Subject: Four-axis SCARA robot for our small-assembly range

We make assembly machines and sell them through dealers. We need our own four-axis SCARA robot arm to stand in the middle of a ring of work stations. We expect to sell 400 a year. It is a middle-priced machine: cost matters, but a robot that stops a line costs our dealers more.

Reach is 480 mm and payload 8.4 kg, gripper included. Parts lie anywhere from 310 to 480 mm from the shoulder axis, all the way round, with no dead angle. The tool needs at least 180 mm of lift and must come down to 170 mm above the stand. We want 450°/s at the shoulder, 600°/s at the elbow and 1.5 m/s in lift. A tool load of 0.1 kg m² must make half a turn in 0.3 s. A taught point must repeat within ±0.02 mm. With the arm straight, the tool must bear 250 N downward, payload included.

No cable or hose may hang outside the arm, where fixtures would catch it. We need one signal socket and three 6 mm air lines near the tool. Cells are misty, so IP55. The supply is three-phase 380 V, 3.6 kW, from a separate cabinet. The tool must not drop when power goes, and a setter must be able to free it by hand at the arm.

Our stand has four M10 threads on 205 x 165 mm, the front pair 116.5 mm ahead of the shoulder axis, and an 8 mm dowel 131.5 mm ahead. The plate gives you 300 x 250 mm. Grippers fit eight M5 holes on a 40 mm circle with a 20 mm pilot. Keep the robot under 950 mm high and 55 kg.

We are a machining and fitting shop with three-axis mills, and tooling has to pay for itself within five years. Dealers' fitters must be able to change any motor with hand tools, on the stand.

**Design reasoning**

**What the ring of stations asks for**

Two equal links of 240 mm give the 480 mm reach. With the elbow at 110° the tool comes in to 2 x 240 x cos 55° = 275 mm, inside the 310 mm asked. The shoulder must turn ±180°, which shapes both the wiring and the end stop.

The worst static case is 250 N at full reach: 250 x 0.48 = 120 N m of tilt at the shoulder, and nearly 200 N m with the arm's own weight. The worst dynamic case is the straight, loaded arm, whose inertia I estimate at 5.5 kg m², to be tested.

**Wiring through the axes**

Fourteen lines enter the shoulder and eleven go on through the elbow. Slip rings would need power, encoder and air channels at both joints. A twisting bundle needs only length. It is clamped in the pedestal and again in the arm, with 600 mm free between: 180° / 0.6 m = 300° a metre. At the elbow 325 mm takes 112°, or 345° a metre. Torsion-grade lines bear 360.

The bundle is 25 mm across, so both joints get hollow reducers with a 30 mm PTFE-lined way through. An ordinary motor on the axis would block it. Each motor therefore stands beside its axis and drives a centre gear through a 24-tooth pinion. The same pinion suits both joints.

**Shoulder and elbow drives**

| | Shoulder | Elbow |
|---|---|---|
| Ratio | 66/24 x 17 = 46.75 | 54/24 x 17 = 38.25 |
| Motor | 1.8 kW, 5.7 N m | 1 kW, 3.2 N m |
| Rated, at 0.8 efficiency | 213 N m | 98 N m |
| Reducer rating | 250 N m | 100 N m |
| Peak set in the drives | 500 N m | 200 N m |

Reaching 450°/s (7.9 rad/s) in 0.1 s takes 5.5 x 78.5 = 432 N m at the shoulder. At the elbow, with 1.2 kg m² allowed until parts are weighed, 600°/s takes 1.2 x 105 = 126 N m. At 5,000 rpm the motors allow more speed than that, so I set 550 and 720°/s. Neither joint carries weight about its axis, so neither has a brake.

**A stop that still leaves a full circle**

A fixed post would cost the shoulder the width of whatever meets it: a 42° dog leaves less than 318°. So the stop floats. The dog hangs under the reducer and pushes a 24° steel slider along a curved pocket in the pedestal. They meet at 180 - 21 - 12 = 147°. The slider then runs 35° and lands on rubber at ±182°. Wherever it lies, ±180° stays free.

At peak torque the force is 500 / 0.072 = 6.9 kN. On a contact of about 12.8 x 3.5 mm that is 155 MPa, so dog and slider are quenched and tempered 42CrMo4. The elbow needs no full turn and has a plain dog in a groove.

**One shaft for lift and roll**

A separate lifting screw beside a splined shaft would need a bridge between the two and more room in the nose. I use one hollow 20 mm shaft that is both ball screw and spline. Its screw nut alone lifts it; both nuts together turn it.

With a 20 mm lead, 1.5 m/s needs 4,500 rpm at a nut rated for 3,500. A 40 mm lead needs 2,250, and allows 2 m/s at 3,000. A 400 W motor of 1.27 N m drives it 2 to 1: 1.27 x 2 x 0.88 x 2π / 0.04 = 351 N. The need is 250 N plus about 15 N for the shaft and its clamps.

Half a turn in 0.3 s asks 0.1 x 4π / 0.3² = 14 N m of the roll axis. A second 400 W motor at 11 to 1 gives 13 N m continuously and 30 at the peak. In one belt stage, an 18-tooth pulley would need a 198-tooth partner 315 mm across, in an arm 192 mm wide. Two stages, 66/18 and 60/20, fit. The last belt pulls 30 / 0.0477 = 630 N against 840 allowed, hence its 30 mm width.

The load can turn either nut, so both motors have brakes. A button on the roof releases them. Up to 8.4 kg could then fall on the setter's hand, so the drives short both motors' windings while it is pressed; the sinking speed is to be tested. That speed holds up the release until it is settled, and so do the flow of dry air, the relief valve, the speed limits before the shoulder's and elbow's stops and the cost of tooling, all named further on.

**Castings, covers and sheet**

Five years make 2,000 robots. That is too few for die-casting tools of this size, and milling these hollow bodies from solid would waste most of the metal. Pedestal, shoulder housing, inner arm, outer arm frame and nose cover are sand cast in A356, heat treated to T6. Walls are 5 to 8 mm with 1.3° of draft. Each is milled in two to four set-ups on three-axis mills.

The inner arm is a closed beam. Just ahead of the shoulder it carries about 140 N m. If only its two 7 mm side walls, taken 60 mm high, bore that, the stress would be 140,000 / 8,400 = 17 MPa.

The four covers are injection moulded in flame-retardant PC-ABS with 3 mm walls. Formed sheet would need screw seats and bosses glued on; here they come with the moulding. Brackets are laser-cut and folded sheet.

**Keeping mist out**

Lip seals inside the reducers and round the cable tubes close the joints. Foam under the covers is squeezed from 3 to 2 mm until moulded feet or metal posts land. A wiper scrapes the lifting shaft, but the shaft's ball grooves pass under it open. So dry air enters the pedestal through the fourth air port on the rear panel, follows the harness through both joints and blows out through the grooves. A regulator for its line comes in the box and holds it to 0.05 bar. On the main cover that is at most 0.425 x 0.192 x 5,000 = 408 N, shared by six M4 screws. A 7 bar line put into this port by mistake could burst the covers: even 1 bar inside makes 0.425 x 0.192 x 100,000 = 8,160 N. So we plug the regulator's tube in before delivery and label it 0.05 bar. A label can't rule the mistake out, nor a 7 bar hose coming off inside, so the pedestal needs a relief valve sized for a full 7 bar line. It isn't in the model yet.

**Building and servicing it**

1. Glue the buffers into the pedestal and lay in the slider. Lower on the shoulder with its reducer and screw it from below.
2. Add the inner arm, then the shoulder motor from above.
3. Fit the rear panel with its harness and lead that through the arm.
4. Build the outer arm on the bench, belts included. Screw it on from below through the elbow pod's opening.
5. Plug in, then close the covers.

The shoulder and elbow motors lift out upward once covers and plugs are off. For the two belt motors the harness bracket above the belts is moved aside first, with the tool lowered. The lift motor then comes out before the roll motor, because its belt crosses above the other. Motor mounts have slots for belt tension; two jack screws tension the last belt. Changing that belt means taking off the main cover, tool flange, nose cover and spline pulley.

**Check against the brief**

- Reach, payload and ring: met in geometry, 275 to 480 mm over the full circle. 8.4 kg is the rated payload; endurance is to be tested.
- Lift: met, 200 mm for the 180 asked, down to 150 mm above the stand for 170.
- Speeds: met by motor speed, 550°/s, 720°/s and 2 m/s against 450, 600 and 1.5.
- Half turn in 0.3 s: met on torque, 14 N m of 30.
- Repeatability: to be tested, approaching from one side. From both sides it is missed: one arc minute in the shoulder reducer alone is 0.14 mm at the tool, and the gear meshes add about 0.06. So the controller brings each joint to a taught point from the side it was taught from, which costs cycle time when the path comes from the other.
- 250 N: met by the lift drive; sag and bearing life are to be tested.
- No outside lines, one socket and three air lines at the nose: met.
- IP55: to be tested; the open ball grooves are the doubtful place. Dry air blows out through them, at a flow to be found in that test. Without this air IP55 is missed, as its port then stands open too.
- Supply: to be tested. The motor ratings alone add up to 3.6 kW. Losses come on top, so the drives hold the mean output of all four motors together to 3 kW, which leaves 0.6 kW for losses.
- Power loss: two brakes hold the tool; their grip is to be tested. Freeing it by hand at the arm is met while the cabinet supplies 24 V to the release button and the brakes, and missed without that. For power cuts the cabinet therefore has a 24 V battery of 1.2 Ah, which bears the brakes' 2 x 0.3 A for over an hour. A relay joins it to the brakes only while the button is pressed, or they would stay open when the mains fail.
- Stand and gripper patterns: met, with holes on 205 x 165 mm, the front pair 116.5 mm and the dowel 131.5 mm ahead, and eight M5 on 40 mm round a 20 mm pilot. The foot is 261 x 226 mm, on a plate of 300 x 250.
- Height and mass: met, 849 mm of 950 and 47 kg of 55.
- Motor changes on the stand: met. The shoulder reducer is different: its screws are reached from below, so the robot must come off.
- Tooling and price: not costed. Quotes for moulds and casting patterns, spread over 2,000 robots, must be set against what they save over sheet and milling.

The end stops are not settled yet. The shoulder buffer takes 1 to 2 J, while the loaded arm at 550°/s holds 0.5 x 5.5 x 9.6² = 253 J. The controller must slow it first, and a crash at speed calls for an inspection. Braking at 500 N m takes 253 / 500 = 0.51 rad or 29° with the elbow at rest, and more while it swings along. So the shoulder motor has a safety-rated encoder, and a safety-rated speed limit in its drive falls towards the stop from before 153°. How long before is still to be worked out from that swing, the tested inertia and the drive's reaction time. The elbow at 720°/s holds 0.5 x 1.2 x 12.6² = 95 J and takes 95 / 200 = 0.47 rad or 27° to brake, but its encoder isn't safety-rated. It needs such an encoder and a like limit, or stops shown to bear the 95 J. The roll axis has only software limits.

design.py (build123d, millimetres) builds the pieces and their assembly, and ends with product, the parts list, where each made piece names the folder of its shop programs. Its other words: bodies: what moves as one, the first standing still; joins: how the copies of a body hold; joints: a tree, each at 0 in the pose drawn; stops: copies that meet at the end of a range; couples: gears, screws, belts and cables; followers: pushed along until they touch; cables: drawn only; order: each copy with the way it comes from, and how far; show: about six seconds of the product at work; stands: false if it is held, hung or bolted down; mounted: what a wall, door or bench holds; pushed: stays until it is moved on; yearly: how many are made in a year; spec: the ratings, loads, sizes and flows of such a product; drives: what moves each axis; tools: tool points with their payload; unit: two parts of one bought reducer or screw. Part 1 of 5:

FILE: design.py
"""Four-axis SCARA arm, 480 mm reach, wired inside. J1 is the z axis; the straight arm points to -x."""

import math
from functools import cache

from build123d import *


# ---------------------------------------------------------------- axes and heights
LINK = 240
SHOULDER, ELBOW, QUILL = (0, 0), (-LINK, 0), (-2 * LINK, 0)
J1_RANGE, J2_RANGE, J4_RANGE, STROKE = 180, 110, 360, 200
J1_STOP, J2_STOP = J1_RANGE + 2, J2_RANGE + 2  # where shoulder and elbow land on their buffers
TOOL_Z = 150  # tool face at the bottom of the stroke
PEDESTAL_TOP, J1_FACE, HOUSING_FOOT, HOUSING_TOP = 211, 214, 216, 317
BEAM_TOP, ARM_TOP, J2_FACE = 413, 431, 433
NECK_FOOT, FRAME_FOOT, TAIL_FOOT, FRAME_TOP = 435, 446, 468, 530
NOSE_FOOT, DECK, ROOF, CAP_TOP, HEIGHT = 395.2, 646, 693, 524, 849
GASKET_T, GASKET, FOAM_T, FOAM = 1.2, 1, 3, 2  # rubber and closed-cell foam gaskets, free and as fitted
CAP_FOOT, SEAM, QUILL_COVER_Z, NOSE_RIM = ARM_TOP + FOAM, FRAME_TOP + FOAM, DECK + FOAM, FRAME_FOOT - GASKET
COVER_FOOT_D, COVER_FOOT_HOLE = 8.2, 9  # feet that take a cover's screws through the foam
GATE_PAD = (8, 2.6)  # a flat on a cover's tail at which its gate is cut off
DRAFT = 1.3  # degrees, castings and mouldings
SLOPE = math.tan(math.radians(DRAFT))
COVER_WALL, RIB = 3, 5
CORNER_R, ROOF_R = COVER_WALL / 2, COVER_WALL + 2  # in the corners between a cover's walls, and over the edges of its roof
LEAD_IN = 0.5  # chamfer of bores and spigots
EDGE_BREAK = 0.3  # taken off the milled edges that a hand meets
CLEAR = {3: 3.4, 4: 4.5, 5: 5.5, 6: 6.6, 8: 9, 10: 11}
PITCH = {3: 0.5, 4: 0.7, 5: 0.8, 6: 1, 8: 1.25, 10: 1.5}


def circle_of(centre, diameter, count, start=0.0):
    """Places evenly spaced on a bolt circle."""
    turns = [math.radians(start + 360 * k / count) for k in range(count)]
    return [(centre[0] + diameter / 2 * math.cos(t), centre[1] + diameter / 2 * math.sin(t)) for t in turns]


def polar(centre, radius, bearing):
    return centre[0] + radius * math.cos(math.radians(bearing)), centre[1] + radius * math.sin(math.radians(bearing))


def both_sides(*places):
    return [(x, side * y) for x, y in places for side in (1, -1)]


def belt_span(teeth, n1, n2):
    """The distance between two pulleys on which an endless 5 mm belt is tight."""
    r1, r2, span = n1 * BELT_PITCH / math.tau, n2 * BELT_PITCH / math.tau, teeth * BELT_PITCH / 3
    for _ in range(20):
        a = math.asin((r1 - r2) / span)
        span = (teeth * BELT_PITCH - r1 * (math.pi + 2 * a) - r2 * (math.pi - 2 * a)) / (2 * math.cos(a))
    return span


def behind(place, distance, y):
    """The place on the line y that lies so far behind another."""
    return place[0] + math.sqrt(distance**2 - (y - place[1]) ** 2), y


# A plan is an outline seen from above: x of nose and tail, half width behind the nose and before the tail,
# length of the nose's and the tail's curve, and how full these are (0.55 is an ellipse, 1 nearly square).
# A wall is two plans at two heights; a crease is a line seen from the side, as (x, z).

# ---------------------------------------------------------------- pedestal
FOOT_PLAN = (-144.3, 116.3, 113, 113, 126, 126, 0.98, 0.98)
FOOT_H, FOOT_RELIEF = 22, 1
FOOT_HOLES, FOOT_HOLE, FOOT_SEAT, FOOT_SEAT_Z = both_sides((-116.5, 82.5), (88.5, 82.5)), 11, 20, 19
FOOT_PADS = (-100, 72, 65)  # the corner pads begin at these x and this y
FOOT_DOWEL, FOOT_DOWEL_D, FOOT_DOWEL_PAD = (-131.5, 0), 8, 22  # 8 H7, 8 deep
COLUMN_R, COLUMN_WALL, COLUMN_TOP, TOP_RING_R, TOP_BOSS_R = 93, 8, 204, 87, 63
SKIRT = ((28, (-118, 99, 101, 101, 112, 97, 0.6, 0.55)), (157, (-98, 96, 96, 96, 94, 94, 0.58, 0.55)))
SKIRT_CREASE = [(-120, 139), (-32, 155), (-22, 151), (22, 48), (34, 38), (120, 31)]
SKIRT_BLEND = [(-120, 42), (120, 31)]  # where the skirt begins to run out into the foot
PEDESTAL_DECK, SPOT_DEPTH = 196, 2  # underside
SPOT_FACE = {6: 12, 8: 14}  # under screw heads
PEDESTAL_RIBS, PEDESTAL_RIB_R = (75, 110, 145, 180, 215, 250, 285), 73
PANEL_X, PANEL_SEAT = 70, (33, 193)
PANEL_HALF, PANEL_Z, PANEL_T, PANEL_CORNER = 57, (36, 186), 3, 10
PANEL_SCREWS = [(y, z) for y in (-50, 50) for z in (42, 180)]
WINDOW_HALF, WINDOW_Z, WINDOW_LUG, WINDOW_REBATE, WINDOW_DEPTH = 50, (44, 178), 6, 4.5, 14
MAIN_PLUG, MAIN_CUTOUT, MAIN_SCREWS = (-28, 111), (35, 86), (32, 103)  # size 16B bulkhead housing
USER_SOCKET, STOP_SOCKET, EARTH_STUD = (16, 163), (39, 151), (10, 143)
AIR_PORTS = [(39, 128), (39, 106), (39, 84), (39, 62), (17, 62)]
PORT_D, USER_D, STOP_D = 12, 20, 16  # threads of the bulkhead fittings and sockets
BOTTOM_R, BOTTOM_FLAT, BOTTOM_T, BOTTOM_SEAT, BOTTOM_RIM = 91, 62, 2, 6, 10
BOTTOM_SCREWS = both_sides(*[(86 * math.cos(math.radians(a)), 86 * math.sin(math.radians(a))) for a in (64, 90, 116, 141, 167)], (57, 20), (57, 58))
CLAMP_SCREWS, CLAMP_PAD = [(x, -69) for x in (-5.5, 5.5)], 193  # the harness bracket hangs from a pad under the deck
EARTH_BOSS, EARTH_SEAT = (32, 0), 193  # under the deck

# ---------------------------------------------------------------- shoulder and elbow drives: one scheme in two sizes
MODULE, PINION_TEETH, REDUCER_RATIO = 1.5, 24, 17
BACKLASH, PILOT_PLAY = 0.035, 0.03  # off each gear's ground teeth, and round the pilot of its motor
GEAR_W, PINION_W, PINION_L, PINION_HUB, PINION_BORE, PINION_KEY = 10, 12, 25, 30, 19, 6
END_WASHER_T, PINION_WASHER, SHAFT_WASHER = 4, 24, 22  # they draw pinions and pulleys onto their shafts
GEAR_BORE, GEAR_PCD, INPUT_HUB = 42, 54, 64
LINER_D, LINER_BORE, LINER_PROUD = 32, 30, 3  # the PTFE liner stands out of deck and tube
LINER_COLLAR = (36, 2.3)  # it is caught between the tube's flange and the deck
TUBE_D, TUBE_BORE, TUBE_L, PILOT_D, PILOT_L = 35, LINER_D - 0.08, 89, 50, 3
TUBE_FLANGE_T, TUBE_POCKET, TUBE_RELIEF, TUBE_TRACK = 3, 8.5, (34.4, 2), 30  # its flange, the room for that, its undercut and its hardened end, which lies under the seal at either joint
TUBE_TIP, TUBE_LEAD, TUBE_ROUNDS = 33.6, 15, (0.3, 2)  # lead-in for the O-ring to ISO 3601-2: smallest diameter, degrees, radii of its edges
TUBE_SCREWS, TUBE_GROOVE = circle_of((0, 0), 43, 3), (37.3, 0, 2.1)  # in the reducer's output; the O-ring's groove: diameter, from, to
SEAT_LEAD, SEAT_LEAD_L = 20, 2.6  # lead-in for the O-ring on the reducer's case to ISO 3601-2: degrees, length
OUTLET_D, OUTLET_ACCESS = 8, 11  # grease outlet M8 x 1 in the reducer's output, and the hole under it in the deck
SEAL_D, SEAL_W, TUBE_HOLE, PINION_HOLE, ORING_SEAT = 47, 7, 38, 44, (52, 1.8)
LID_FOOT, LID_TOP, PILOT_FLOOR, MOTOR_FACE = 16, 24, 26.8, 30  # above the centre gear's underside
J1 = dict(at=SHOULDER, face=J1_FACE, foot=HOUSING_FOOT, seat=228, top=258, gear=270, teeth=66, flange=164, body=138, case_pcd=151,
          output=118, pcd=96, screw=8, frame=100, pilot=95, motor_pcd=115, motor_screw=8, gap=60, outlet=45)
J2 = dict(at=ELBOW, face=J2_FACE, foot=NECK_FOOT, seat=446, top=468, gear=478, teeth=54, flange=132, body=108, case_pcd=120,
          output=88, pcd=70, screw=6, frame=80, pilot=70, motor_pcd=90, motor_screw=6, gap=50, outlet=135)
for J in (J1, J2):
    J["motor"] = (J["at"][0] + MODULE * (J["teeth"] + PINION_TEETH) / 2, 0)
    J["case_screws"] = circle_of(J["at"], J["case_pcd"], 12, 15)
    J["screws"] = circle_of(J["at"], J["pcd"], 8, 22.5)
    J["dowel"] = (J["at"][0] + J["pcd"] / 2, 0)
    J["drain"] = polar(J["at"], J["pcd"] / 2, J["outlet"])
    J["motor_screws"] = circle_of(J["motor"], J["motor_pcd"], 4, 45)
DOWEL_D, DOWEL_L, DOWEL_DEPTH = 6, 16, 9
CAP_THREAD, PANEL_THREAD, EARTH_THREAD, CLAMP_THREAD, GREASE_THREAD = 8, 9, 11, 12, 11  # depths
CASE_THREAD, ARM_THREAD, PAD_THREAD, POD_THREAD, NUT_THREAD, POST_THREAD, COUNTER_THREAD, NOSE_THREAD = 12, 16, 11, 10, 9, 14, 15, 8  # depths

# ---------------------------------------------------------------- shoulder housing, inner arm, cap and pod
HOUSING_UPPER = ((250, (-102, 141, 89, 90, 100, 122, 0.62, 0.66)), (HOUSING_TOP, (-106, 147, 91, 92, 104, 120, 0.66, 0.7)))
HOUSING_LOWER = ((HOUSING_FOOT, (-87, 88, 87, 87, 85, 86, 0.55, 0.55)), (283, (-89, 137, 87, 87, 87, 120, 0.55, 0.62)))
HOUSING_CREASE = [(-110, 251), (40, 251), (54, 274), (150, 289)]
HOUSING_BEVEL = (18, 8)  # under the crease: in, down
HOUSING_WALL, HOUSING_INNER_CREASE = 7, [(-110, 256), (0, 258), (60, 283), (150, 295)]
PAD_W, PAD_Z, PAD_CORNER, PAD_Y, GREASE_COVER_T = 50, (222, 287), 13, -93, 6
PAD_SCREWS, GREASE_PORT, GREASE_PORT_D, SUNK_HEAD = [(-9, 271), (-9, 237), (9, 237)], (9, 271), 8, 13.6  # the port takes a nipple M8 x 1
ARM_SCREWS, ARM_DOWELS = both_sides((-80, 33), (-12, 74), (58, 73), (130, 27)), both_sides((14, 76))
ARM_FLANGE, ARM_WALL, ELBOW_DECK = 12, 7, 415
ARM_UPPER = ((375, (-317, 156, 76, 96, 74, 118, 0.55, 0.72)), (ARM_TOP, (-317, 149, 76, 91, 74, 109, 0.55, 0.72)))
ARM_LOWER = ((HOUSING_TOP, (-296, 147, 68, 92, 56, 112, 0.55, 0.71)), (360, (-317, 154, 76, 96, 74, 116, 0.55, 0.72)))
ARM_CREASE = [(-320, 359), (-120, 343), (160, 375)]
BEAM_FOOT_X, BEAM_TILT = -106, 7.4  # the beam's underside rises from the housing at this angle
BEAM_CROWN, BEAM_RIB_Z, BEAM_RIB_Y, BEAM_HOOP_X = 5, 384, 62, -160
ELBOW_R, ELBOW_STEP, NECK_R, ELBOW_BOSS_R = 75, 419, 71, 44
CAP_PLAN = (-106, 149, 89, 91, 112, 109, 0.82, 0.72)
SHOULDER_FRONT = ((400, (-109, 149, 96, 98, 112, 109, 0.82, 0.72)), (ARM_TOP + 1, (-106, 149, 91, 93, 112, 109, 0.82, 0.72)))
CAP_BAND, CAP_TOP_PLAN = 449, (-39, 141, 80, 81, 62, 84, 0.66, 0.72)
CAP_TAIL = ((450, (52, 129, 84, 84, 6, 62, 0.6, 0.8)), (526, (52, 117, 77, 77, 6, 52, 0.6, 0.8)))
CAP_NOTCH, CAP_TAIL_ROOF = [(62, 535), (70, 468), (160, 457)], [(64, 521), (119, 510)]
CAP_SCREWS, CAP_SCREW_SEAT = both_sides((-85, 52)) + [(136, 0)], 4
BRACKET_SCREWS, LUG_H, LUG_W, POD_BOSS_D = both_sides((-89, 14)), 14, 11, 12  # lugs and bosses are slim enough to be fed through the wall
POD_X, POD_R, POD_FOOT_R, POD_DEPTH, POD_SLANT = -242, 68, 60, 29, 5
POD_SCREWS, POD_OPENING, POD_SCREW_SEAT = circle_of((0, 0), 115, 3, 60), 49, 10
STOP_TRACK_R, STOP_TRACK_W, STOP_TRACK_FLOOR, STOP_PAD_T = 57, 20, 422, 8  # the elbow's stop dog runs in a groove in the deck
DOG_BEARING, DOG_HALF, DOG_PLAY, DOG_SPIGOT, DOG_CBORE = 90, 22, 1, (9.4, 4), (9, 7.5)  # it hangs on two of the reducer's screws
STOP_ENDS = [DOG_BEARING + side * (J2_STOP + DOG_HALF) for side in (-1, 1)]
DOG_SCREWS, J2["own_screws"] = J2["case_screws"][2:4], J2["case_screws"][:2] + J2["case_screws"][4:]
# The shoulder sweeps a full circle, so its stop floats: a dog in the joint's gap pushes a slider along a pocket in the pedestal's deck, onto a buffer at either end
J1_DOG_BEARING, J1_DOG_HALF, J1_DOG_RADII = 270, 21, (TOP_BOSS_R + DOG_PLAY, 82.5)  # it hangs on two of the reducer's screws
J1_DOG_SINK, J1_DOG_HEAD = 11.4, 11.2  # countersink, and the head of ISO 10642 M5 in it
J1_DOG_SCREWS, J1["own_screws"] = J1["case_screws"][8:10], J1["case_screws"][:8] + J1["case_screws"][10:]
POCKET_BEARING, POCKET_RADII, POCKET_FLOOR, POCKET_CORNER = J1_DOG_BEARING - 180, (62, 82), PEDESTAL_TOP - STOP_PAD_T, 3.5
SLIDER_HALF, SLIDER_PLAY, SLIDER_HEADROOM = 12, 0.1, 0.5  # degrees; at each side; under the reducer's flange, which keeps it in
SLIDER_TRAVEL = J1_STOP - 180 + J1_DOG_HALF + SLIDER_HALF
J1_BUFFER_W, J1_BUFFER_ARC, J1_BUFFER_GIVE = 10, 12, 4  # its notch's width; degrees between its round ends, and until the slider lands on the pocket's end
POCKET_HALF, J1_BUFFER_R = SLIDER_TRAVEL + SLIDER_HALF + J1_BUFFER_GIVE, POCKET_RADII[0] + J1_BUFFER_W / 2
GLUE_LINE = 0.1  # round the stops' buffers
J1_BUFFER_AT = SLIDER_TRAVEL + SLIDER_HALF + math.degrees(math.asin((J1_BUFFER_W / 2 - GLUE_LINE) / J1_BUFFER_R)) + J1_BUFFER_ARC / 2
MARK_D, MARK_DEPTH, MARK_H, INDEX_H = 5, 1.5, 4, 17  # zero marks: at zero the notches on the far side of each joint line up

# ---------------------------------------------------------------- outer arm and its covers
ARM_PLAN = (-550, -125, 75, 96, 76, 90, 0.62, 0.8)  # the raised band, at the seam
BAND, UNDERCUT, FRAME_WALL = 3, 7, 5.5
FRAME_SIDE = ((FRAME_FOOT, (-546, -127, 69, 90, 72, 86, 0.62, 0.8)), (FRAME_TOP, ARM_PLAN))
FRAME_BELLY = ((TAIL_FOOT, (-547, -156, 71, 91, 73, 70, 0.62, 0.66)), (510, (-549, -124, 74, 94, 75, 90, 0.62, 0.8)))
BAND_TOP = [(-560, 388), (-497, 443), (-380, 546), (-120, 540)]
BAND_FOOT = [(-560, 380), (-497, 437), (-474, 452), (-385, 452), (-353, 491), (-120, 519)]
GASKET_RAMP = [(-409, 78), (-393, 86)]  # the cover's gasket widens along this line, as the raised band crosses the seam
BELLY_STEP, NOSE_FACE_END = (-291, -277), -326
WASHER_RECESS = (27, 472)  # under the pinion
GEAR_BULGE = (-125, 42, 514)  # its back, half width and top
GREASE_PLUG, GREASE_FLAT_TOP = (-128.5, 484), 494  # x of its seat, height
NOSE_PAD = (-549, 20, 470)  # its face, half width and foot
PAD_HOLES, PAD_HOLE_DEPTH = [(y, z) for half, z in ((12, 524), (10, 484)) for y in (-half, half)], 8  # M4
TOWER_D, TOWER_TOP, TOWER_RIB_TOP, NUT_SEAT, NUT_PCD = 76, 516, 505, 56, 64  # seats of a size 20 ball screw spline
COVER_SIDE = ((SEAM, ARM_PLAN), (620, (-545, -131, 70, 91, 73, 86, 0.62, 0.8)))
COVER_CREASE = [(-552, 564), (-474, 613), (-120, 562)]
NOSE_SIDE = ((555, (-541, -330, 63, 73, 68, 8, 0.7, 0.6)), (DECK, (-533, -330, 56, 67, 58, 8, 0.86, 0.6)))
DECK_HALF, DECK_BEVEL = 50, 35  # the deck's flat, and the lean of the facet along each side of it
HUMP = [(555, (-404, -133, 81, 86, 62, 76, 0.84, 0.84)), (640, (-397, -137, 77, 81, 64, 70, 0.82, 0.84)), (ROOF, (-350, -141, 73, 76, 52, 62, 0.72, 0.84))]
HUMP_ROOF = [(-352, 690), (-205, ROOF)]
HUMP_TAIL = ((610, (-223, -138, 79, 79, 6, 56, 0.6, 0.86)), (695, (-223, -151, 72, 72, 6, 46, 0.6, 0.86)))
HUMP_NOTCH, HUMP_TAIL_ROOF = [(-211, 705), (-201, 628), (-115, 619)], [(-208, 689), (-149, 680)]
KNOB, KNOB_PAD, KNOB_PAD_Z, KNOB_TOP, KNOB_HOLE = (-237, 40), (47, 50), 695, 715, 22.4  # 22 mm push button
PILLARS = [(place, length) for x, y, length in ((-442, 62, 70), (-336, 70, 100), (-188, 63, 140)) for place in both_sides((x, y))]
PILLAR_SEAT = 518  # of the screw heads
BELT_BOSS, BELT_FLAT, BELT_FLAT_FOOT = PILLARS[3][0], 5.2, 512  # the boss beside the roll belt has a milled flat, so far from its axis
QUILL_COVER_FOOT, QUILL_COVER_BAND = (-532, -396, 48, 48, 64, 62, 0.9, 0.9), 662
QUILL_COVER = ((QUILL_COVER_BAND, (-529, -398, 45, 45, 62, 62, 0.56, 0.56)), (HEIGHT, (-514, -400, 27, 27, 28, 40, 0.74, 0.6)))
QUILL_TAIL = ((755, (-460, -402, 32.5, 32.5, 6, 46, 0.6, 0.58)), (HEIGHT + 2, (-460, -415, 24, 24, 6, 24, 0.6, 0.72)))
QUILL_NOTCH, QUILL_TAIL_ROOF = [(-448, 860), (-432, 768), (-385, 760)], [(-446, 846), (-414, 841)]
QUILL_SCREWS, QUILL_OPENING = both_sides((-515, 36), (-412, 36)), 56
NOSE_R, NOSE_CENTRE = 59, (-482, 0)
NOSE_TAIL = [(-475, -58), (-420, -47), (-336, -34), (-336, 12), (-395, 27), (-462, 55)]
NOSE_BEVEL = [(-336, 421), (-343, 396)]
NOSE_FACETS = [((-390, -41.3, 397), -70, 22), ((-338, -28, 425), -27, 26)]  # on the near side of its tail: a point, bearing, lean
NOSE_WALL, NOSE_FLOOR, NOSE_BOSS, NOSE_BOSS_D, NOSE_LUG = 5, 4.8, 1.8, 50, 9
NOSE_HUB, NOSE_BUFFER, NOSE_MARK = (80, 54, 407), (46, 31, 6), (27, 36, 3, 1)  # floor thickened over the rubber ring; J4's zero mark
NOSE_FLANGE, NOSE_FLANGE_Z = (-400, -333, -47, 20), 432  # round the tail, for its two screws
NOSE_SCREWS, NOSE_SCREW_SEAT = [(-535.5, 0), (-340, 13), (-340, -40)], 452
NOSE_SOCKET, NOSE_PORTS = (-419, -17), [(-408, 8), (-397, -7), (-424, 13)]
HOSE_GUIDE, PLUG_WAY = 8, 24  # holes over them in the frame's floor
WIPER_D, WIPER_W = 30, 4

# ---------------------------------------------------------------- lift and roll drives
BELT_PITCH, BELT_LAND, BELT_BACK = 5, 0.572, 1.168  # HTD 5M
GROOVE_R, GROOVE_DEPTH, GROOVE_FLARE, GROOVE_TIP = 1.6, 2.2, 6, 0.45  # HTD 5M
LIFT_BELT = dict(teeth=105, wheels=(40, 20), z=531, width=15)  # pulls 230 N at the peak, and bears 420
ROLL_BELT = dict(teeth=78, wheels=(66, 18), z=514, width=12)  # 200 N of 335
NOSE_BELT = dict(teeth=88, wheels=(60, 20), z=414, width=30)  # 630 N of 840
LIFT_MOTOR = behind(QUILL, belt_span(LIFT_BELT["teeth"], *LIFT_BELT["wheels"]), 36)
COUNTER = behind(QUILL, belt_span(NOSE_BELT["teeth"], *NOSE_BELT["wheels"]), -12)
ROLL_MOTOR = behind(COUNTER, belt_span(ROLL_BELT["teeth"], *ROLL_BELT["wheels"]), -42)
SMALL_MOTOR = dict(frame=60, pilot=50, motor_pcd=70, motor_screw=4)
PLATE_T, SLOT_TRAVEL, MOUNT_THREAD = 12, 4, 12  # thick aluminium mounts lead the motors' heat into the frame
SADDLE_H, SADDLE_ROOF, SADDLE_ROOM, SADDLE_PILOT = 29, 10, 40, 4  # the lift motor's mount bridges its pulley
LIFT_POSTS, ROLL_POSTS = [(-314, 73.5), (-280, 73.5), (-258, 53)], [(-281, -3), (-250, -64), (-240, -42)]
LIFT_FOOT, ROLL_FOOT = (-249, 33, 80), (-231, -32, 3.5)  # the mounts' feet: their rear end, and how far they reach across
LEDGES, LEDGE_T = [(-326, -272, -228, 60, 32), (-322, -266, -228, -64, -32)], 8  # under the mounts: front, step, rear, inner edges
COUNTER_SCREWS, COUNTER_SEAT, COUNTER_HOLE = [(COUNTER[0], COUNTER[1] + y) for y in (-32.5, 32.5)], 468, 51
COUNTER_PAD, JACK_POST = (28, 12), (10, 11)
JACK_Y, JACK_TIP, JACK_L = 42.5, -16, 35  # two screws push the counter housing back to tighten the nose belt
JACK_POSTS = [(COUNTER[0] + JACK_TIP - JACK_POST[0] / 2, COUNTER[1] + y) for y in (-JACK_Y, JACK_Y)]
COUNTER_D, COUNTER_Z, COUNTER_FLANGE, COUNTER_LIP, COUNTER_LIP_W = 48, (447, 510), 10, 2, 2
BEARING, SHAFT_Z, SHAFT_END, SHAFT_THREAD = (17, 40, 12), (412, 521.5), 14, 14  # 6203
HARNESS_POSTS, ELBOW_POSTS = [(-420, -62), (-400, -66), (-217, -64)], [(-239, 40), (-239, 58)]
DECK_POSTS = LIFT_POSTS + ROLL_POSTS + HARNESS_POSTS + ELBOW_POSTS
QUILL_D, QUILL_BORE, QUILL_L, NUT_D, NUT_FACE_PCD = 20, 10.2, 418.5, 40, 31
SCREW_LEAD, SCREW_STARTS = 40, 2
SPLINE_NUT_Z, SCREW_NUT_Z = (418, 481), (483, 532)
FLANGE_D, FLANGE_H, FLANGE_PCD, FLANGE_PILOT, LOCK_D, LOCK_H = 59, 30, 40, 20, 47, 20
QUILL_FOOT, LOCK_SCREW = TOOL_Z + 11, 6
SPLINE_PULLEY_Z, SCREW_PULLEY_Z, COUNTER_PULLEY_Z, PULLEY_BORE, NUT_CBORE = (413, 445), (530, 547), (513, 527), 21, 7.6
RIM_T, RIM_OVER, RIM_THREAD, RIM_SCREWS = 2, 1.3, 7.5, 4  # a flange under each large pulley keeps its belt up
SPLINE_RIM, SCREW_RIM, COUNTER_RIM = (NOSE_BELT, 76), (LIFT_BELT, 50), (ROLL_BELT, 90)  # their belts and bolt circles
COUNTER_EARS, COUNTER_TRAVEL, CIRCLIP, CIRCLIP_GROOVE = (24, 96), 3, (35.2, 1.75), (42.5, 1.85)  # DIN 472, 40
PULLEY_ROOM, PULLEY_ROOM_AT, PULLEY_ROOM_FLOOR = 38, (COUNTER[0] + COUNTER_TRAVEL / 2, COUNTER[1]), 410.5  # milled in the nose cover for the nose pulley's flange
COUNTER_HUB, COUNTER_DISH, INNER_RING_D, LIGHTENING = 28, (28, 5), 24, (60, 20, 6)  # a key reaches the nose cover's rear screws through these holes
COUNTER_KEYS, COUNTER_KEY = (429, 512.5), (5, 16)  # DIN 6885 A
BUFFER, COLLAR, UNDERRUN = (40, 12), (40, 15), 4  # the buffer lands so far below the working stroke
THRUST_WASHER, END_SCREW, END_WASHER = (22, 38, 1.5), (12, 20), (13, 24, 2.5)  # it lands on PTFE; a screw in the quill's end backs the collar

# ---------------------------------------------------------------- harness brackets and battery board
SHEET_T, BEND_R, CLIP_BAND, CLIP_EAR, CLIP_W = 2, 2, 1.5, 9, 12
BUNDLE_D, ELBOW_BUNDLE_D, BRANCH_D, BUNDLE_BEND = 25, 23, 15, 35
BASE_CLIP, ARM_CLIP, ELBOW_CLIP, BRANCH_CLIP = (0, -28, 130), (-100, 373.5), (-243, 0, 575), (-350, -3, 625.5)
LOOP_DOWN, LOOP_UP, LOOP_Z = (-48, -28), (13, 7.6), (24, 85, 165)  # the harness hangs in a loop in the pedestal
BASE_BRACKET_Y, BASE_BRACKET_HALF = (-75, -60, -22), 11  # tip of the top flange, web, tip of the foot
ELBOW_BRACKET_Y, ELBOW_BRACKET_TOE, ELBOW_BRACKET_FLAG = (-6, 33, 65), -246, 24
ARM_BRACKET_X, ARM_BRACKET_HALF = (-97, -61, -109), 32  # tip of the top flange, web, tip of the foot
BOARD, BOARD_HOLES, BOARD_Z, BOARD_POST = (56, 30, 1.6), (48, 22), 412, 8
CELL, CELL_X = (14.5, 50), -70  # ER14505
RACK_Y, RACK_X, RACK_Z = (-47, -74), (-418, -328, -207), (543, 610, 626)  # the slotted bracket: front and rear wall, jog, tops
RACK_FOOT, RACK_HEEL, RACK_SHELF = (-427, -393, -71.5), (-225, -209, -57), (-362, -340, 8)
RACK_SLOTS, RACK_SLOT, RACK_WINDOW = (556, 576, 596), (-402, -338, 10), (-284, -240, 574, 602)
RACK_STEP = -292  # where its top rises
UNION_Z, UNION_TAB, UNION_SHELF = 590, (-446, -422), (-408, -19, 41)  # the lines to the nose are plugged through a shelf at the rack's front
UNION_SOCKET, UNION_PORTS = (-430, -5), [(-422, 30), (-418, 14), (-435, 17)]


# ================================================================ sculpted bodies
UP = (Align.CENTER, Align.CENTER, Align.MIN)


def on_plan(plan, u):
    """The point of a plan's far half: u runs over the nose (0 to 1), the side (to 2) and the tail (to 3)."""
    nose, tail, wn, wt, ln, lt, kn, kt = plan
    a, b = nose + ln, tail - lt
    flare = 1.7 * (wt - wn) / (b - a)
    arcs = ([(nose, 0), (nose + SLOPE * kn * wn, kn * (wn - flare * ln / 2)), (a - kn * ln, wn - flare * kn * ln), (a, wn)],
            [(a, wn), (a + (b - a) / 3, wn + flare * (b - a) / 3), (b - (b - a) / 3, wt), (b, wt)],
            [(b, wt), (b + kt * lt, wt), (tail - SLOPE * kt * wt, kt * wt), (tail, 0)])
    k = min(int(u), 2)
    t = u - k
    weights = ((1 - t) ** 3, 3 * t * (1 - t) ** 2, 3 * t * t * (1 - t), t**3)
    return [sum(w * p[i] for w, p in zip(weights, arcs[k])) for i in (0, 1)]


def inset(plan, by):
    nose, tail, wn, wt, ln, lt, kn, kt = plan
    return nose + by, tail - by, wn - by, wt - by, max(ln - by, 2), max(lt - by, 2), kn, kt


def plan_at(wall, z):
    (z0, low), (z1, high) = wall
    return [a + (b - a) * (z - z0) / (z1 - z0) for a, b in zip(low, high)]


def height_at(crease, x):
    k = max(sum(x > p[0] for p in crease[:-1]) - 1, 0)
    (x0, z0), (x1, z1) = crease[k : k + 2]
    return z0 + (z1 - z0) * (x - x0) / (x1 - x0)


def ring(wall, crease, inward=0.0, up=0.0, corner=False):
    """A line round a body: on a wall (or one plan), along a crease (or at one height). A corner is rounded off between its neighbours."""
    return dict(wall=wall if len(wall) == 2 else ((0, wall), (1, wall)), crease=crease if isinstance(crease, list) else [(0, crease), (1, crease)],
                inward=inward, up=up, corner=corner)


def lofted(rings, guide=None):
    """A solid lofted upward through rings, the same on both sides of y = 0. The creases' x is read on the guide plan."""
    guide, stations = guide or rings[0]["wall"][0][1], [0, 1, 2, 3]
    for x in sorted({x for r in rings for x, _ in r["crease"][1:-1]}):
        low, high = 0, 3
        for _ in range(40):
            low, high = ((low + high) / 2, high) if on_plan(guide, (low + high) / 2)[0] < x else (low, (low + high) / 2)
        stations += [low] if min(abs(low - u) for u in stations) > 0.01 else []
    stations.sort()

    def point(r, u, side):
        z = height_at(r["crease"], on_plan(guide, u)[0]) + r["up"]
        x, y = on_plan(inset(plan_at(r["wall"], z), r["inward"]), u)
        return Vector(x, side * y, z)

    def poles(r, u0, u1, side):
        a, b, c, d = (point(r, u0 + (u1 - u0) * k / 3, side) for k in range(4))
        return [a, (b * 18 + d * 2 - a * 5 - c * 9) / 6, (c * 18 + a * 2 - d * 5 - b * 9) / 6, d]

    spans = [(u0, u1, side) for u0, u1 in zip(stations, stations[1:]) for side in (1, -1)]
    lines = [k for k, r in enumerate(rings) if not r["corner"]]
    faces = [Face.make_bezier_surface([poles(r, *span) for r in rings[a : b + 1]]) for a, b in zip(lines, lines[1:]) for span in spans]
    faces += [Face(Wire([Edge.make_bezier(*poles(r, *span)) for span in spans])) for r in (rings[0], rings[-1])]
    return Solid(Shell(faces))


def grown(points, by):
    """An anticlockwise polygon with its sides moved out."""
    out = []
    for before, here, after in zip([points[-1], *points], points, [*points[1:], points[0]]):
        a, b = (Vector(*here) - Vector(*before)).normalized(), (Vector(*after) - Vector(*here)).normalized()
        out.append((here[0] + by * (a.Y + b.Y) / (1 + a.dot(b)), here[1] - by * (a.X + b.X) / (1 + a.dot(b))))
    return out


def across(profile, flare=0.0, half=130):
    """An anticlockwise side profile (x, z) drawn across the arm; it grows by flare on its way from the middle to each side."""
    levels = ((-half, flare), (0, 0), (half, flare)) if flare else ((-half, 0), (half, 0))
    return Solid.make_loft([Wire.make_polygon([(x, y, z) for x, z in grown(profile, by)]) for y, by in levels], ruled=True)


def post(place, diameter, z0, z1, widen=0.0):
    """A round boss or bore from z0 up to z1; widen is its draft, as a slope."""
    plane = Plane((*place, z0))
    if widen:
        return Solid.make_cone(diameter / 2, diameter / 2 + widen * (z1 - z0), z1 - z0, plane)
    return Solid.make_cylinder(diameter / 2, z1 - z0, plane)


def block(x0, x1, y0, y1, z0, z1):
    return Solid.make_box(x1 - x0, y1 - y0, z1 - z0, Plane((x0, y0, z0)))


def turned(profile, place=(0, 0)):
    """A profile (radius, z) revolved about an upright axis."""
    return Solid.revolve(Face(Wire.make_polygon([(place[0] + r, place[1], z) for r, z in profile])), 360, Axis((*place, 0), (0, 0, 1)))


def bore(place, diameter, mouth, floor, lead=LEAD_IN):
    """A bore from its mouth to its floor, with a lead-in."""
    r, way = diameter / 2, math.copysign(1, floor - mouth)
    return turned([(0, mouth), (r + lead, mouth), (r, mouth + way * lead), (r, floor), (0, floor)], place)


def tap_drill(size):
    return {3: 2.5, 4: 3.3, 5: 4.2, 6: 5, 8: 6.8, 10: 8.5}[size]


def tapped(plane, places, size, depth):
    """Blind threads into a plane, against its normal; the drill goes three pitches deeper."""
    r, drilled = tap_drill(size) / 2, depth + 3 * PITCH[size]
    profile = [(0, 0), (size / 2, 0), (size / 2, -depth), (r, -depth), (r, -drilled), (0, -drilled - 0.6 * r)]
    return [plane * turned(profile, place) for place in places]


def dowel_hole(place, diameter, mouth, floor):
    """Reamed to its floor, with a lead-in; the drill goes 2 deeper."""
    r, way = diameter / 2, math.copysign(1, floor - mouth)
    return turned([(0, mouth), (r + 0.3, mouth), (r, mouth + 0.3 * way), (r, floor), (r - 0.1, floor), (r - 0.1, floor + 2 * way), (0, floor + (2 + 0.6 * (r - 0.1)) * way)], place)


def facing_up(z):
    return Plane.XY.offset(z)


def tapped_from_below(z, places, size, depth):
    return tapped(Plane((0, 0, z), (1, 0, 0), (0, 0, -1)), [(x, -y) for x, y in places], size, depth)


def corners_of(part, hollow, least=40):
    """The edges at which a body's faces turn by more than so many degrees: into a hollow, or over a ridge."""
    normals = {}
    for face in part.faces():
        for edge in face.edges():
            normals.setdefault(edge, []).append(face.normal_at(edge @ 0.5))
    return ShapeList(edge for edge, pair in normals.items() if pair[0].get_angle(pair[-1]) > least and (pair[0].cross(pair[-1]).dot(edge % 0.5) < 0) == hollow)


def stepped_tail(body, tail, notch, roof, wall):
    """A cover whose upper rear is stepped in and down. The corners in the step are rounded, outside and in the room."""
    (x0, z0), (x1, z1), (x2, z2) = notch
    (low, plan), (high, _) = tail
    front = plan[0] + plan[4] + 1
    with BuildPart() as step:
        with BuildSketch(Plane.XZ) as profile:
            Polygon(*grown([(x0, z0), (x1, z1), (x2, z2), (x2, z0)], wall), align=None)
            fillet(profile.vertices().sort_by(Axis.X)[1], CORNER_R + wall)
        extrude(amount=130, both=True)
    with BuildPart() as stub:
        add(lofted([ring(tail, low - wall, wall), ring(tail, high, wall)]))
        cut(across([(plan[0] - 5, low - 5), (front, low - 5), *((x, height_at(roof, x) - wall) for x in (front, x2)), (x2, z0), (plan[0] - 5, z0)]))
        fillet(stub.faces().sort_by(Axis.Z)[-1].edges().filter_by(lambda edge: edge.center().X > front + 0.1), ROOF_R - wall)
    in_step = lambda edge: step.part.is_inside(edge @ 0.5, 0.01)
    with BuildPart() as cover:
        add(body)
        cut(step.part)
        if wall:
            split(bisect_by=Plane.ZX)
            fillet(corners_of(cover.part, False).filter_by(in_step).filter_by(lambda edge: edge.center().Y > 0.1), CORNER_R)
            mirror(about=Plane.ZX)
        add(stub.part)
        if not wall:
            fillet(corners_of(cover.part, True).filter_by(in_step), CORNER_R)
    return cover.part


# ================================================================ castings: each is its outside less its cored room, then machined
def cut(*tools):
    add(list(tools), mode=Mode.SUBTRACT)


def output_seat(joint, underside):
    """What is machined in the deck that a reducer's output flange is screwed to."""
    at, face = joint["at"], joint["face"]
    return [bore(at, PILOT_D, face, face - TUBE_POCKET), post(at, LINER_D + 1, underside - 5, face), dowel_hole(joint["dowel"], DOWEL_D, face, face - DOWEL_DEPTH),
            post(joint["drain"], OUTLET_ACCESS, underside - 5, face),
            *[post(p, CLEAR[joint["screw"]], underside - 5, face) for p in joint["screws"]],
            *[post(p, SPOT_FACE[joint["screw"]], underside - 1, underside + SPOT_DEPTH) for p in joint["screws"]]]


def reducer_seat(joint):
    """What is machined for a reducer's case, the seal of its cable tube, and its motor."""
    at, motor, gear = joint["at"], joint["motor"], joint["gear"]
    floor, seat, r = gear + PILOT_FLOOR, joint["seat"], joint["body"] / 2
    mouth = r + SEAT_LEAD_L * math.tan(math.radians(SEAT_LEAD))
    return [bore(at, joint["flange"] + 0.4, joint["foot"], seat), turned([(0, seat), (mouth, seat), (r, seat + SEAT_LEAD_L), (r, seat + 20), (0, seat + 20)], at),
            bore(at, SEAL_D, gear + LID_FOOT, gear + LID_FOOT + SEAL_W), post(at, TUBE_HOLE, gear, floor + 1),
            post(motor, joint["pilot"] + PILOT_PLAY, floor, floor + 6), post(motor, PINION_HOLE, gear + 5, floor), post(motor, ORING_SEAT[0], floor - ORING_SEAT[1], floor),
            block(at[0] - 35, motor[0], -joint["gap"] / 2, joint["gap"] / 2, floor, floor + 6),
            *tapped_from_below(joint["seat"], joint["case_screws"], 5, CASE_THREAD),
            *[post(p, joint["motor_screw"], gear + 10, gear + MOTOR_FACE) for p in joint["motor_screws"]]]


def mark_place(centre, radius):
    return centre[0], centre[1] + radius - MARK_DEPTH + MARK_D / 2


def zero_mark(centre, radius, z0, z1):
    """An upright notch in the far side of a round face."""
    return post(mark_place(centre, radius), MARK_D, z0, z1)


def motor_pad(joint, stock):
    """The pad on the gear room's lid that the motor stands on, and the boss round the cable tube."""
    gear = joint["gear"]
    with BuildPart() as pad:
        with BuildSketch(facing_up(gear + LID_FOOT + 1)):
            with Locations(joint["motor"]):
                RectangleRounded(joint["frame"] + 2, joint["frame"] + 2, 9)
        extrude(amount=MOTOR_FACE - LID_FOOT - 1 + stock)
        add(post(joint["at"], SEAL_D + 11, gear + LID_FOOT + 1, gear + PILOT_FLOOR + stock))
    return pad.part


def bottom_outline(less=0.0):
    with BuildSketch() as outline:
        Circle(BOTTOM_R - less)
        with Locations((BOTTOM_FLAT - less, 0)):
            Rectangle(BOTTOM_R, 2 * BOTTOM_R, align=(Align.MIN, Align.CENTER), mode=Mode.SUBTRACT)
        fillet(outline.vertices().group_by(Axis.X)[-1], 10)
    return outline.sketch


def window_outline(more=0.0):
    """The opening behind the rear panel, in (y, z), with a lug left round each screw."""
    (z0, z1), y = WINDOW_Z, WINDOW_HALF
    dy, (low, high) = PANEL_SCREWS[-1][0] - WINDOW_LUG, (PANEL_SCREWS[0][1] + WINDOW_LUG, PANEL_SCREWS[1][1] - WINDOW_LUG)
    half = [(dy - 8, z0), (y, low + 3), (y, high - 3), (dy - 8, z1)]
    with BuildSketch() as outline:
        Polygon(*half, *[(-y, z) for y, z in half[::-1]], align=None)
        fillet(outline.vertices(), 7)
        if more:
            offset(amount=more)
    return outline.sketch


def sector(inner, outer, bearing, half):
    """A part of a ring, so many degrees to each side of a bearing."""
    with BuildSketch() as outline:
        Circle(outer)
        Circle(inner, mode=Mode.SUBTRACT)
        Polygon((0, 0), *[polar((0, 0), 2 * outer, bearing + side * half) for side in (-1, 1)], align=None, mode=Mode.INTERSECT)
    return outline.sketch


def curved_slot(radius, width, bearing, half):
    """A slot with round ends, whose centres lie so many degrees to each side of a bearing."""
    with BuildSketch() as outline:
        with BuildLine(mode=Mode.PRIVATE) as middle:
            CenterArc((0, 0), radius, bearing - half, 2 * half)
        SlotArc(middle.edge(), width)
    return outline.sketch


def slider_pocket():
    """At each end a notch along its inner wall holds a buffer; the shoulder beside that is the hard stop."""
    with BuildSketch() as outline:
        add(sector(*POCKET_RADII, POCKET_BEARING, POCKET_HALF))
        fillet(outline.vertices().sort_by_distance((0, 0, 0))[-2:], POCKET_CORNER)
        add(curved_slot(J1_BUFFER_R, J1_BUFFER_W, POCKET_BEARING, J1_BUFFER_AT + J1_BUFFER_ARC / 2))
    return outline.sketch


@cache
def pedestal_outside():
    skirt_foot = plan_at(SKIRT, 28)
    core = (-COLUMN_R, COLUMN_R, COLUMN_R, COLUMN_R, COLUMN_R - 2, COLUMN_R - 2, 0.55, 0.55)
    foot = lofted([ring(FOOT_PLAN, -8), ring(FOOT_PLAN, 12), ring(FOOT_PLAN, FOOT_H - 1, corner=True), ring(FOOT_PLAN, FOOT_H, 7),
                   ring(skirt_foot, FOOT_H + 1.5, 0, corner=True), ring(SKIRT, SKIRT_BLEND), ring(SKIRT, SKIRT_CREASE, up=1),
                   ring(core, SKIRT_CREASE, 3, up=7), ring(core, 170, 20)], skirt_foot)
    with BuildPart() as pedestal:
        add(foot)
        add(turned([(0, 15), (COLUMN_R, 15), (COLUMN_R, COLUMN_TOP), (TOP_RING_R, COLUMN_TOP + 2.5), (TOP_RING_R, 222), (0, 222)]))
        cut(across([(PANEL_X + 3, PANEL_SEAT[0] + 1), (125, 15), (125, PANEL_SEAT[1] + 7), (PANEL_X + 3, PANEL_SEAT[1] - 1)], 130 * SLOPE))  # flat for the panel
    return pedestal.part


@cache
def pedestal_room(stock=0):
    r = COLUMN_R - COLUMN_WALL
    core = (-r, r, r, r, r - 2, r - 2, 0.55, 0.55)
    mouth = inset(core, r - BOTTOM_R + BOTTOM_RIM)
    with BuildPart() as room:
        add(lofted([ring(mouth, -8), ring(mouth, 17), ring(SKIRT, [(-120, 34), (120, 19)], COLUMN_WALL + 1), ring(SKIRT, SKIRT_CREASE, COLUMN_WALL + 1, up=-9),
                    ring(core, SKIRT_CREASE, up=-1), ring(core, PEDESTAL_DECK - 8), ring(core, PEDESTAL_DECK, corner=True), ring(core, PEDESTAL_DECK, 8)], plan_at(SKIRT, 28)))
        cut(across([(BOTTOM_FLAT - BOTTOM_RIM, -10), (120, -10), (120, 210), (PANEL_X - 9, 210), (PANEL_X - 9, 34), (BOTTOM_FLAT - BOTTOM_RIM, 20)]))
        rib = across([(r + 5, 10), (120, 10), (120, PEDESTAL_DECK + 1), (PEDESTAL_RIB_R - 4, PEDESTAL_DECK + 1), (PEDESTAL_RIB_R, 40)], half=RIB / 2)
        cut(*[rib.rotate(Axis.Z, turn) for turn in PEDESTAL_RIBS])
        cut(block(-BASE_BRACKET_HALF - 1, BASE_BRACKET_HALF + 1, -r - 2, BASE_BRACKET_Y[1] - 2, CLAMP_PAD, PEDESTAL_DECK + 1))
        cut(post(EARTH_BOSS, 11, EARTH_SEAT - stock, PEDESTAL_DECK + 1), *[Plane.YZ.offset(PANEL_X) * post(p, 12, -WINDOW_DEPTH - 1, 0) for p in PANEL_SCREWS])
    return room.part


def make_pedestal():
    front, rear, side = FOOT_PADS
    with BuildPart() as pedestal:
        add(pedestal_outside())
        cut(pedestal_room(), block(-160, 130, -130, 130, -10, 0), post(SHOULDER, 200, J1_FACE, 225))
        cut(turned([(TOP_BOSS_R, PEDESTAL_TOP), (100, PEDESTAL_TOP), (100, 225), (TOP_BOSS_R, 225)]))
        with BuildSketch():  # relief between the corner pads
            Rectangle(320, 2 * side)
            with Locations(((front + rear) / 2, 0)):
                Rectangle(rear - front, 260)
            with Locations(FOOT_DOWEL):
                Circle(FOOT_DOWEL_PAD / 2, mode=Mode.SUBTRACT)
        extrude(amount=FOOT_RELIEF, mode=Mode.SUBTRACT)
        extrude(bottom_outline(-0.5), amount=BOTTOM_SEAT, mode=Mode.SUBTRACT)
        cut(*tapped_from_below(BOTTOM_SEAT, BOTTOM_SCREWS, 3, 7), dowel_hole(FOOT_DOWEL, FOOT_DOWEL_D, 0, FOOT_DOWEL_D))
        cut(*[post(p, FOOT_HOLE, 0, 30) for p in FOOT_HOLES])
        cut(*[post(p, FOOT_SEAT, FOOT_SEAT_Z, 40) for p in FOOT_HOLES])
        cut(*output_seat(J1, PEDESTAL_DECK), *tapped_from_below(CLAMP_PAD, CLAMP_SCREWS, 4, CLAMP_THREAD))
        extrude(facing_up(POCKET_FLOOR) * slider_pocket(), amount=J1_FACE - POCKET_FLOOR, dir=(0, 0, 1), mode=Mode.SUBTRACT)
        cut(zero_mark(SHOULDER, COLUMN_R, COLUMN_TOP - INDEX_H, PEDESTAL_TOP))
        cut(zero_mark(SHOULDER, TOP_RING_R, PEDESTAL_TOP - MARK_H, PEDESTAL_TOP))
        cut(block(PANEL_X, 130, -100, 100, *PANEL_SEAT))
        extrude(Plane.YZ.offset(PANEL_X) * window_outline(), amount=-WINDOW_DEPTH, mode=Mode.SUBTRACT)
        extrude(Plane.YZ.offset(PANEL_X) * window_outline(WINDOW_REBATE), amount=-FOAM, mode=Mode.SUBTRACT)
        cut(*tapped(Plane.YZ.offset(PANEL_X), PANEL_SCREWS, 4, PANEL_THREAD), *tapped_from_below(EARTH_SEAT, [EARTH_BOSS], 4, EARTH_THREAD))
    return pedestal.part


def pad_outline():
    """The grease cover's outline, in (x, z)."""
    with BuildSketch() as outline:
        with Locations((0, sum(PAD_Z) / 2)):
            Rectangle(PAD_W, PAD_Z[1] - PAD_Z[0])
        chamfer(outline.vertices(), PAD_CORNER)
        fillet(outline.vertices(), 6)
    return outline.sketch


@cache
def housing_outside(stock=0):
    inward, down = HOUSING_BEVEL
    with BuildPart() as housing:
        add(lofted([ring(HOUSING_LOWER, HOUSING_FOOT - 8), ring(HOUSING_LOWER, HOUSING_CREASE[-1][1])]))
        add(lofted([ring(HOUSING_UPPER, 236, 50), ring(HOUSING_UPPER, HOUSING_CREASE, inward, -down), ring(HOUSING_UPPER, HOUSING_CREASE), ring(HOUSING_UPPER, HOUSING_TOP + 8)]))
        extrude(Plane.XZ.offset(-PAD_Y + stock) * pad_outline(), amount=-12 - stock, taper=-2)
    return housing.part

@cache
def housing_rooms(stock=0):
    """The gear room and, over its lid, the motor room."""
    wall, gear, seat = HOUSING_WALL, J1["gear"], J1["seat"]
    inside = lofted([ring(HOUSING_LOWER, HOUSING_FOOT - 8, wall), ring(HOUSING_LOWER, HOUSING_INNER_CREASE, wall * 1.1, -wall), ring(HOUSING_UPPER, HOUSING_INNER_CREASE, wall),
                     ring(HOUSING_UPPER, HOUSING_TOP + 8, wall)], HOUSING_UPPER[0][1])
    with BuildPart() as lower:
        add(inside)
        add(block(-120, 160, -110, 110, seat + 18, gear + LID_FOOT), mode=Mode.INTERSECT)
        cut(block(-28, 28, -110, -76, seat, gear + LID_FOOT + 1))
        add(turned([(0, 205), (J1["flange"] / 2 - 3, 205), (J1["flange"] / 2 - 3, seat - 3), (J1["body"] / 2 - 3, seat - 3), (J1["body"] / 2 - 3, seat + 20), (0, seat + 20)]))
    with BuildPart() as upper:
        add(inside)
        add(block(-120, 160, -110, 110, gear + LID_TOP, HOUSING_TOP + 7), mode=Mode.INTERSECT)
        cut(motor_pad(J1, stock), *[post(p, 21, gear + LID_FOOT, HOUSING_TOP + 9) for p in ARM_SCREWS], *[post(p, 20, gear + LID_FOOT, HOUSING_TOP + 9) for p in ARM_DOWELS])
    return lower.part, upper.part


def make_shoulder_housing():
    side = Plane.XZ.offset(-PAD_Y)
    with BuildPart() as housing:
        add(housing_outside())
        cut(*housing_rooms())
        add(block(-120, 160, -110, 110, HOUSING_FOOT, HOUSING_TOP), mode=Mode.INTERSECT)
        cut(*reducer_seat(J1))
        cut(*tapped(facing_up(HOUSING_TOP), ARM_SCREWS, 8, ARM_THREAD), *[dowel_hole(p, DOWEL_D, HOUSING_TOP, HOUSING_TOP - DOWEL_DEPTH) for p in ARM_DOWELS])
        cut(*tapped(side, PAD_SCREWS, 6, PAD_THREAD), side * post(GREASE_PORT, GREASE_PORT_D, -GREASE_THREAD, 0))
        cut(side * post(GREASE_PORT, GREASE_PORT_D - 1, -22, 0), zero_mark(SHOULDER, TOP_RING_R, HOUSING_FOOT, HOUSING_FOOT + MARK_H))
    return housing.part


def beam_foot(x):
    return HOUSING_TOP + (BEAM_FOOT_X - x) * math.tan(math.radians(BEAM_TILT))


POD_PLANE = Plane((POD_X, 0, beam_foot(POD_X)), Vector(1, 0, 0).rotate(Axis.Y, BEAM_TILT), Vector(0, 0, 1).rotate(Axis.Y, BEAM_TILT))


def arm_body(wall=0.0):
    """Beam and shoulder in one flowing body; ahead of the shoulder its top is lowered to the beam's crowned back."""
    top = BEAM_TOP - wall
    with BuildPart() as step:
        with BuildSketch(Plane.YZ.offset(-330)):
            with BuildLine():
                crown = [(y, top - BEAM_CROWN * (0.4 * abs(y) / 85 + 0.6 * (y / 85) ** 2)) for y in (0, 55, 110)]
                for side in (1, -1):
                    ThreePointArc(*[(side * y, z) for y, z in crown])
                Polyline((110, crown[-1][1]), (110, 450), (-110, 450), (-110, crown[-1][1]))
            make_face()
        extrude(amount=340)
        cut(lofted([ring(SHOULDER_FRONT, 390, wall), ring(SHOULDER_FRONT, 455, wall)]))
    with BuildPart() as arm:
        add(lofted([ring(ARM_LOWER, HOUSING_TOP - 8, wall), ring(ARM_UPPER, ARM_CREASE, wall), ring(ARM_UPPER, ARM_TOP + 8, wall)], ARM_UPPER[0][1]))
        cut(step.part)
    return arm.part


@cache
def arm_outside():
    with BuildPart() as arm:
        add(arm_body())
        add(turned([(0, 400), (ELBOW_R - 2, 400), (ELBOW_R - 1, ELBOW_STEP - 1), (NECK_R, ELBOW_STEP + 1), (NECK_R, ARM_TOP + 9), (0, ARM_TOP + 9)], ELBOW))
    return arm.part


@cache
def arm_room():
    floor = HOUSING_TOP + ARM_FLANGE + SPOT_DEPTH
    with BuildPart() as room:
        add(arm_body(ARM_WALL))
        cut(across([(-330, 300), (170, 300), (170, floor), (BEAM_FOOT_X - 34, floor), (-330, beam_foot(-330) + ARM_WALL + 1)]))
        add(post(ELBOW, 2 * (NECK_R - ARM_WALL), 395, ELBOW_DECK))
        cut(*[POD_PLANE * post(p, POD_BOSS_D, 0, 16) for p in POD_SCREWS])
        with BuildSketch(facing_up(BEAM_RIB_Z)):  # a stringer along each side
            for side in (1, -1):
                Polygon(*[(x, side * y) for x, y in ((-300, BEAM_RIB_Y - 12), (-60, BEAM_RIB_Y + 14), (-20, 105), (-300, 105))][::side], align=None)
        extrude(amount=RIB, mode=Mode.SUBTRACT)
        with BuildSketch(Plane.YZ.offset(BEAM_HOOP_X)):  # a hoop behind the elbow
            with Locations((0, BEAM_RIB_Z - 15)):
                Rectangle(220, 120)
                RectangleRounded(2 * BEAM_RIB_Y - 2, 54, 10, mode=Mode.SUBTRACT)
        extrude(amount=RIB, mode=Mode.SUBTRACT)
        extrude(facing_up(ARM_TOP - LUG_H) * cap_lugs(CAP_SCREWS + BRACKET_SCREWS), amount=30, dir=(0, 0, 1), mode=Mode.SUBTRACT)
        add(POD_PLANE * post((0, 0), 2 * POD_OPENING, -8, 12))
        with BuildSketch(facing_up(HOUSING_TOP - 8)):  # opening in the foot flange
            with Locations((26, 0)):
                RectangleRounded(186, 122, 16)
        extrude(amount=ARM_FLANGE + 12)
    return room.part


def stop_track():
    """The groove in the elbow's deck, with round ends."""
    with BuildSketch() as outline:
        with BuildLine(mode=Mode.PRIVATE) as middle:
            CenterArc(ELBOW, STOP_TRACK_R, STOP_ENDS[0], STOP_ENDS[1] - STOP_ENDS[0])
        SlotArc(middle.edge(), STOP_TRACK_W)
    return outline.sketch


def make_inner_arm():
    with BuildPart() as arm:
        add(arm_outside())
        cut(arm_room())
        cut(across([(-330, 300), (170, 300), (170, HOUSING_TOP), (BEAM_FOOT_X, HOUSING_TOP), (-330, beam_foot(-330))]))
        cut(block(-120, 170, -110, 110, ARM_TOP, 450), post(ELBOW, 160, J2_FACE, 450))
        cut(turned([(ELBOW_BOSS_R, ARM_TOP), (80, ARM_TOP), (80, 450), (ELBOW_BOSS_R, 450)], ELBOW))
        cut(*output_seat(J2, ELBOW_DECK), zero_mark(ELBOW, NECK_R, ARM_TOP - MARK_H, ARM_TOP))
        extrude(facing_up(STOP_TRACK_FLOOR) * stop_track(), amount=ARM_TOP - STOP_TRACK_FLOOR, dir=(0, 0, 1), mode=Mode.SUBTRACT)
        cut(*[post(p, CLEAR[8], HOUSING_TOP, HOUSING_TOP + ARM_FLANGE + 1) for p in ARM_SCREWS])
        cut(*[post(p, SPOT_FACE[8], HOUSING_TOP + ARM_FLANGE, HOUSING_TOP + ARM_FLANGE + 3) for p in ARM_SCREWS])
        cut(*[bore(p, DOWEL_D + 0.03, HOUSING_TOP, HOUSING_TOP + ARM_FLANGE + 3, 0.3) for p in ARM_DOWELS])
        cut(*tapped(facing_up(ARM_TOP), CAP_SCREWS, 4, CAP_THREAD), *[post(p, 4, ARM_TOP - LUG_H - 1, ARM_TOP) for p in BRACKET_SCREWS])
        cut(*tapped(Plane(POD_PLANE.origin, POD_PLANE.x_dir, -POD_PLANE.z_dir), POD_SCREWS, 4, POD_THREAD))
    return arm.part


def frame_body(wall=0.0):
    if wall:
        rings = [ring(FRAME_BELLY, 430, UNDERCUT + wall), ring(FRAME_BELLY, [(-560, 470), (-385, 470), *BAND_FOOT[-2:]], UNDERCUT + wall),
                 ring(FRAME_SIDE, 524, BAND + wall), ring(FRAME_SIDE, FRAME_TOP + 8, BAND + wall)]
    else:
        rings = [ring(FRAME_BELLY, 360, UNDERCUT - 3), ring(FRAME_BELLY, BAND_FOOT, UNDERCUT - 2, up=-6), ring(FRAME_SIDE, BAND_FOOT), ring(FRAME_SIDE, BAND_TOP),
                 ring(FRAME_SIDE, BAND_TOP, BAND, up=8), ring(FRAME_SIDE, 560, BAND)]
    return lofted(rings, ARM_PLAN)


def belly_profile(lift=0.0, stock=0.0):
    """All that lies under the outer arm, seen from the side."""
    return [(-570, 340), (-100, 340), (-100, TAIL_FOOT + lift), (BELLY_STEP[1] - lift / 2, TAIL_FOOT + lift), (BELLY_STEP[0] - lift / 2, FRAME_FOOT + lift),
            (NOSE_FACE_END - 1, FRAME_FOOT + lift), (NOSE_FACE_END - 3, FRAME_FOOT + lift - stock), (-570, FRAME_FOOT + lift - stock)]


@cache
def frame_outside():
    back, half, top = GEAR_BULGE
    face, pad, foot = NOSE_PAD
    with BuildPart() as frame:
        add(frame_body())
        cut(across(belly_profile(stock=4), 130 * SLOPE), block(-570, -100, -110, 110, FRAME_TOP + 7, 570))
        add(post(ELBOW, 2 * NECK_R, NECK_FOOT - 7, TAIL_FOOT + 4))
        add(across([(-190, TAIL_FOOT + 0.5), (back - 1, TAIL_FOOT + 0.5), (back - 1, top), (-190, top)], -half * SLOPE, half))
        add(across([(face + 12, foot - 10.5), (face + 12, FRAME_TOP + 6), (face - 2, FRAME_TOP + 6), (face - 2, foot)], -pad * SLOPE, pad))
    return frame.part
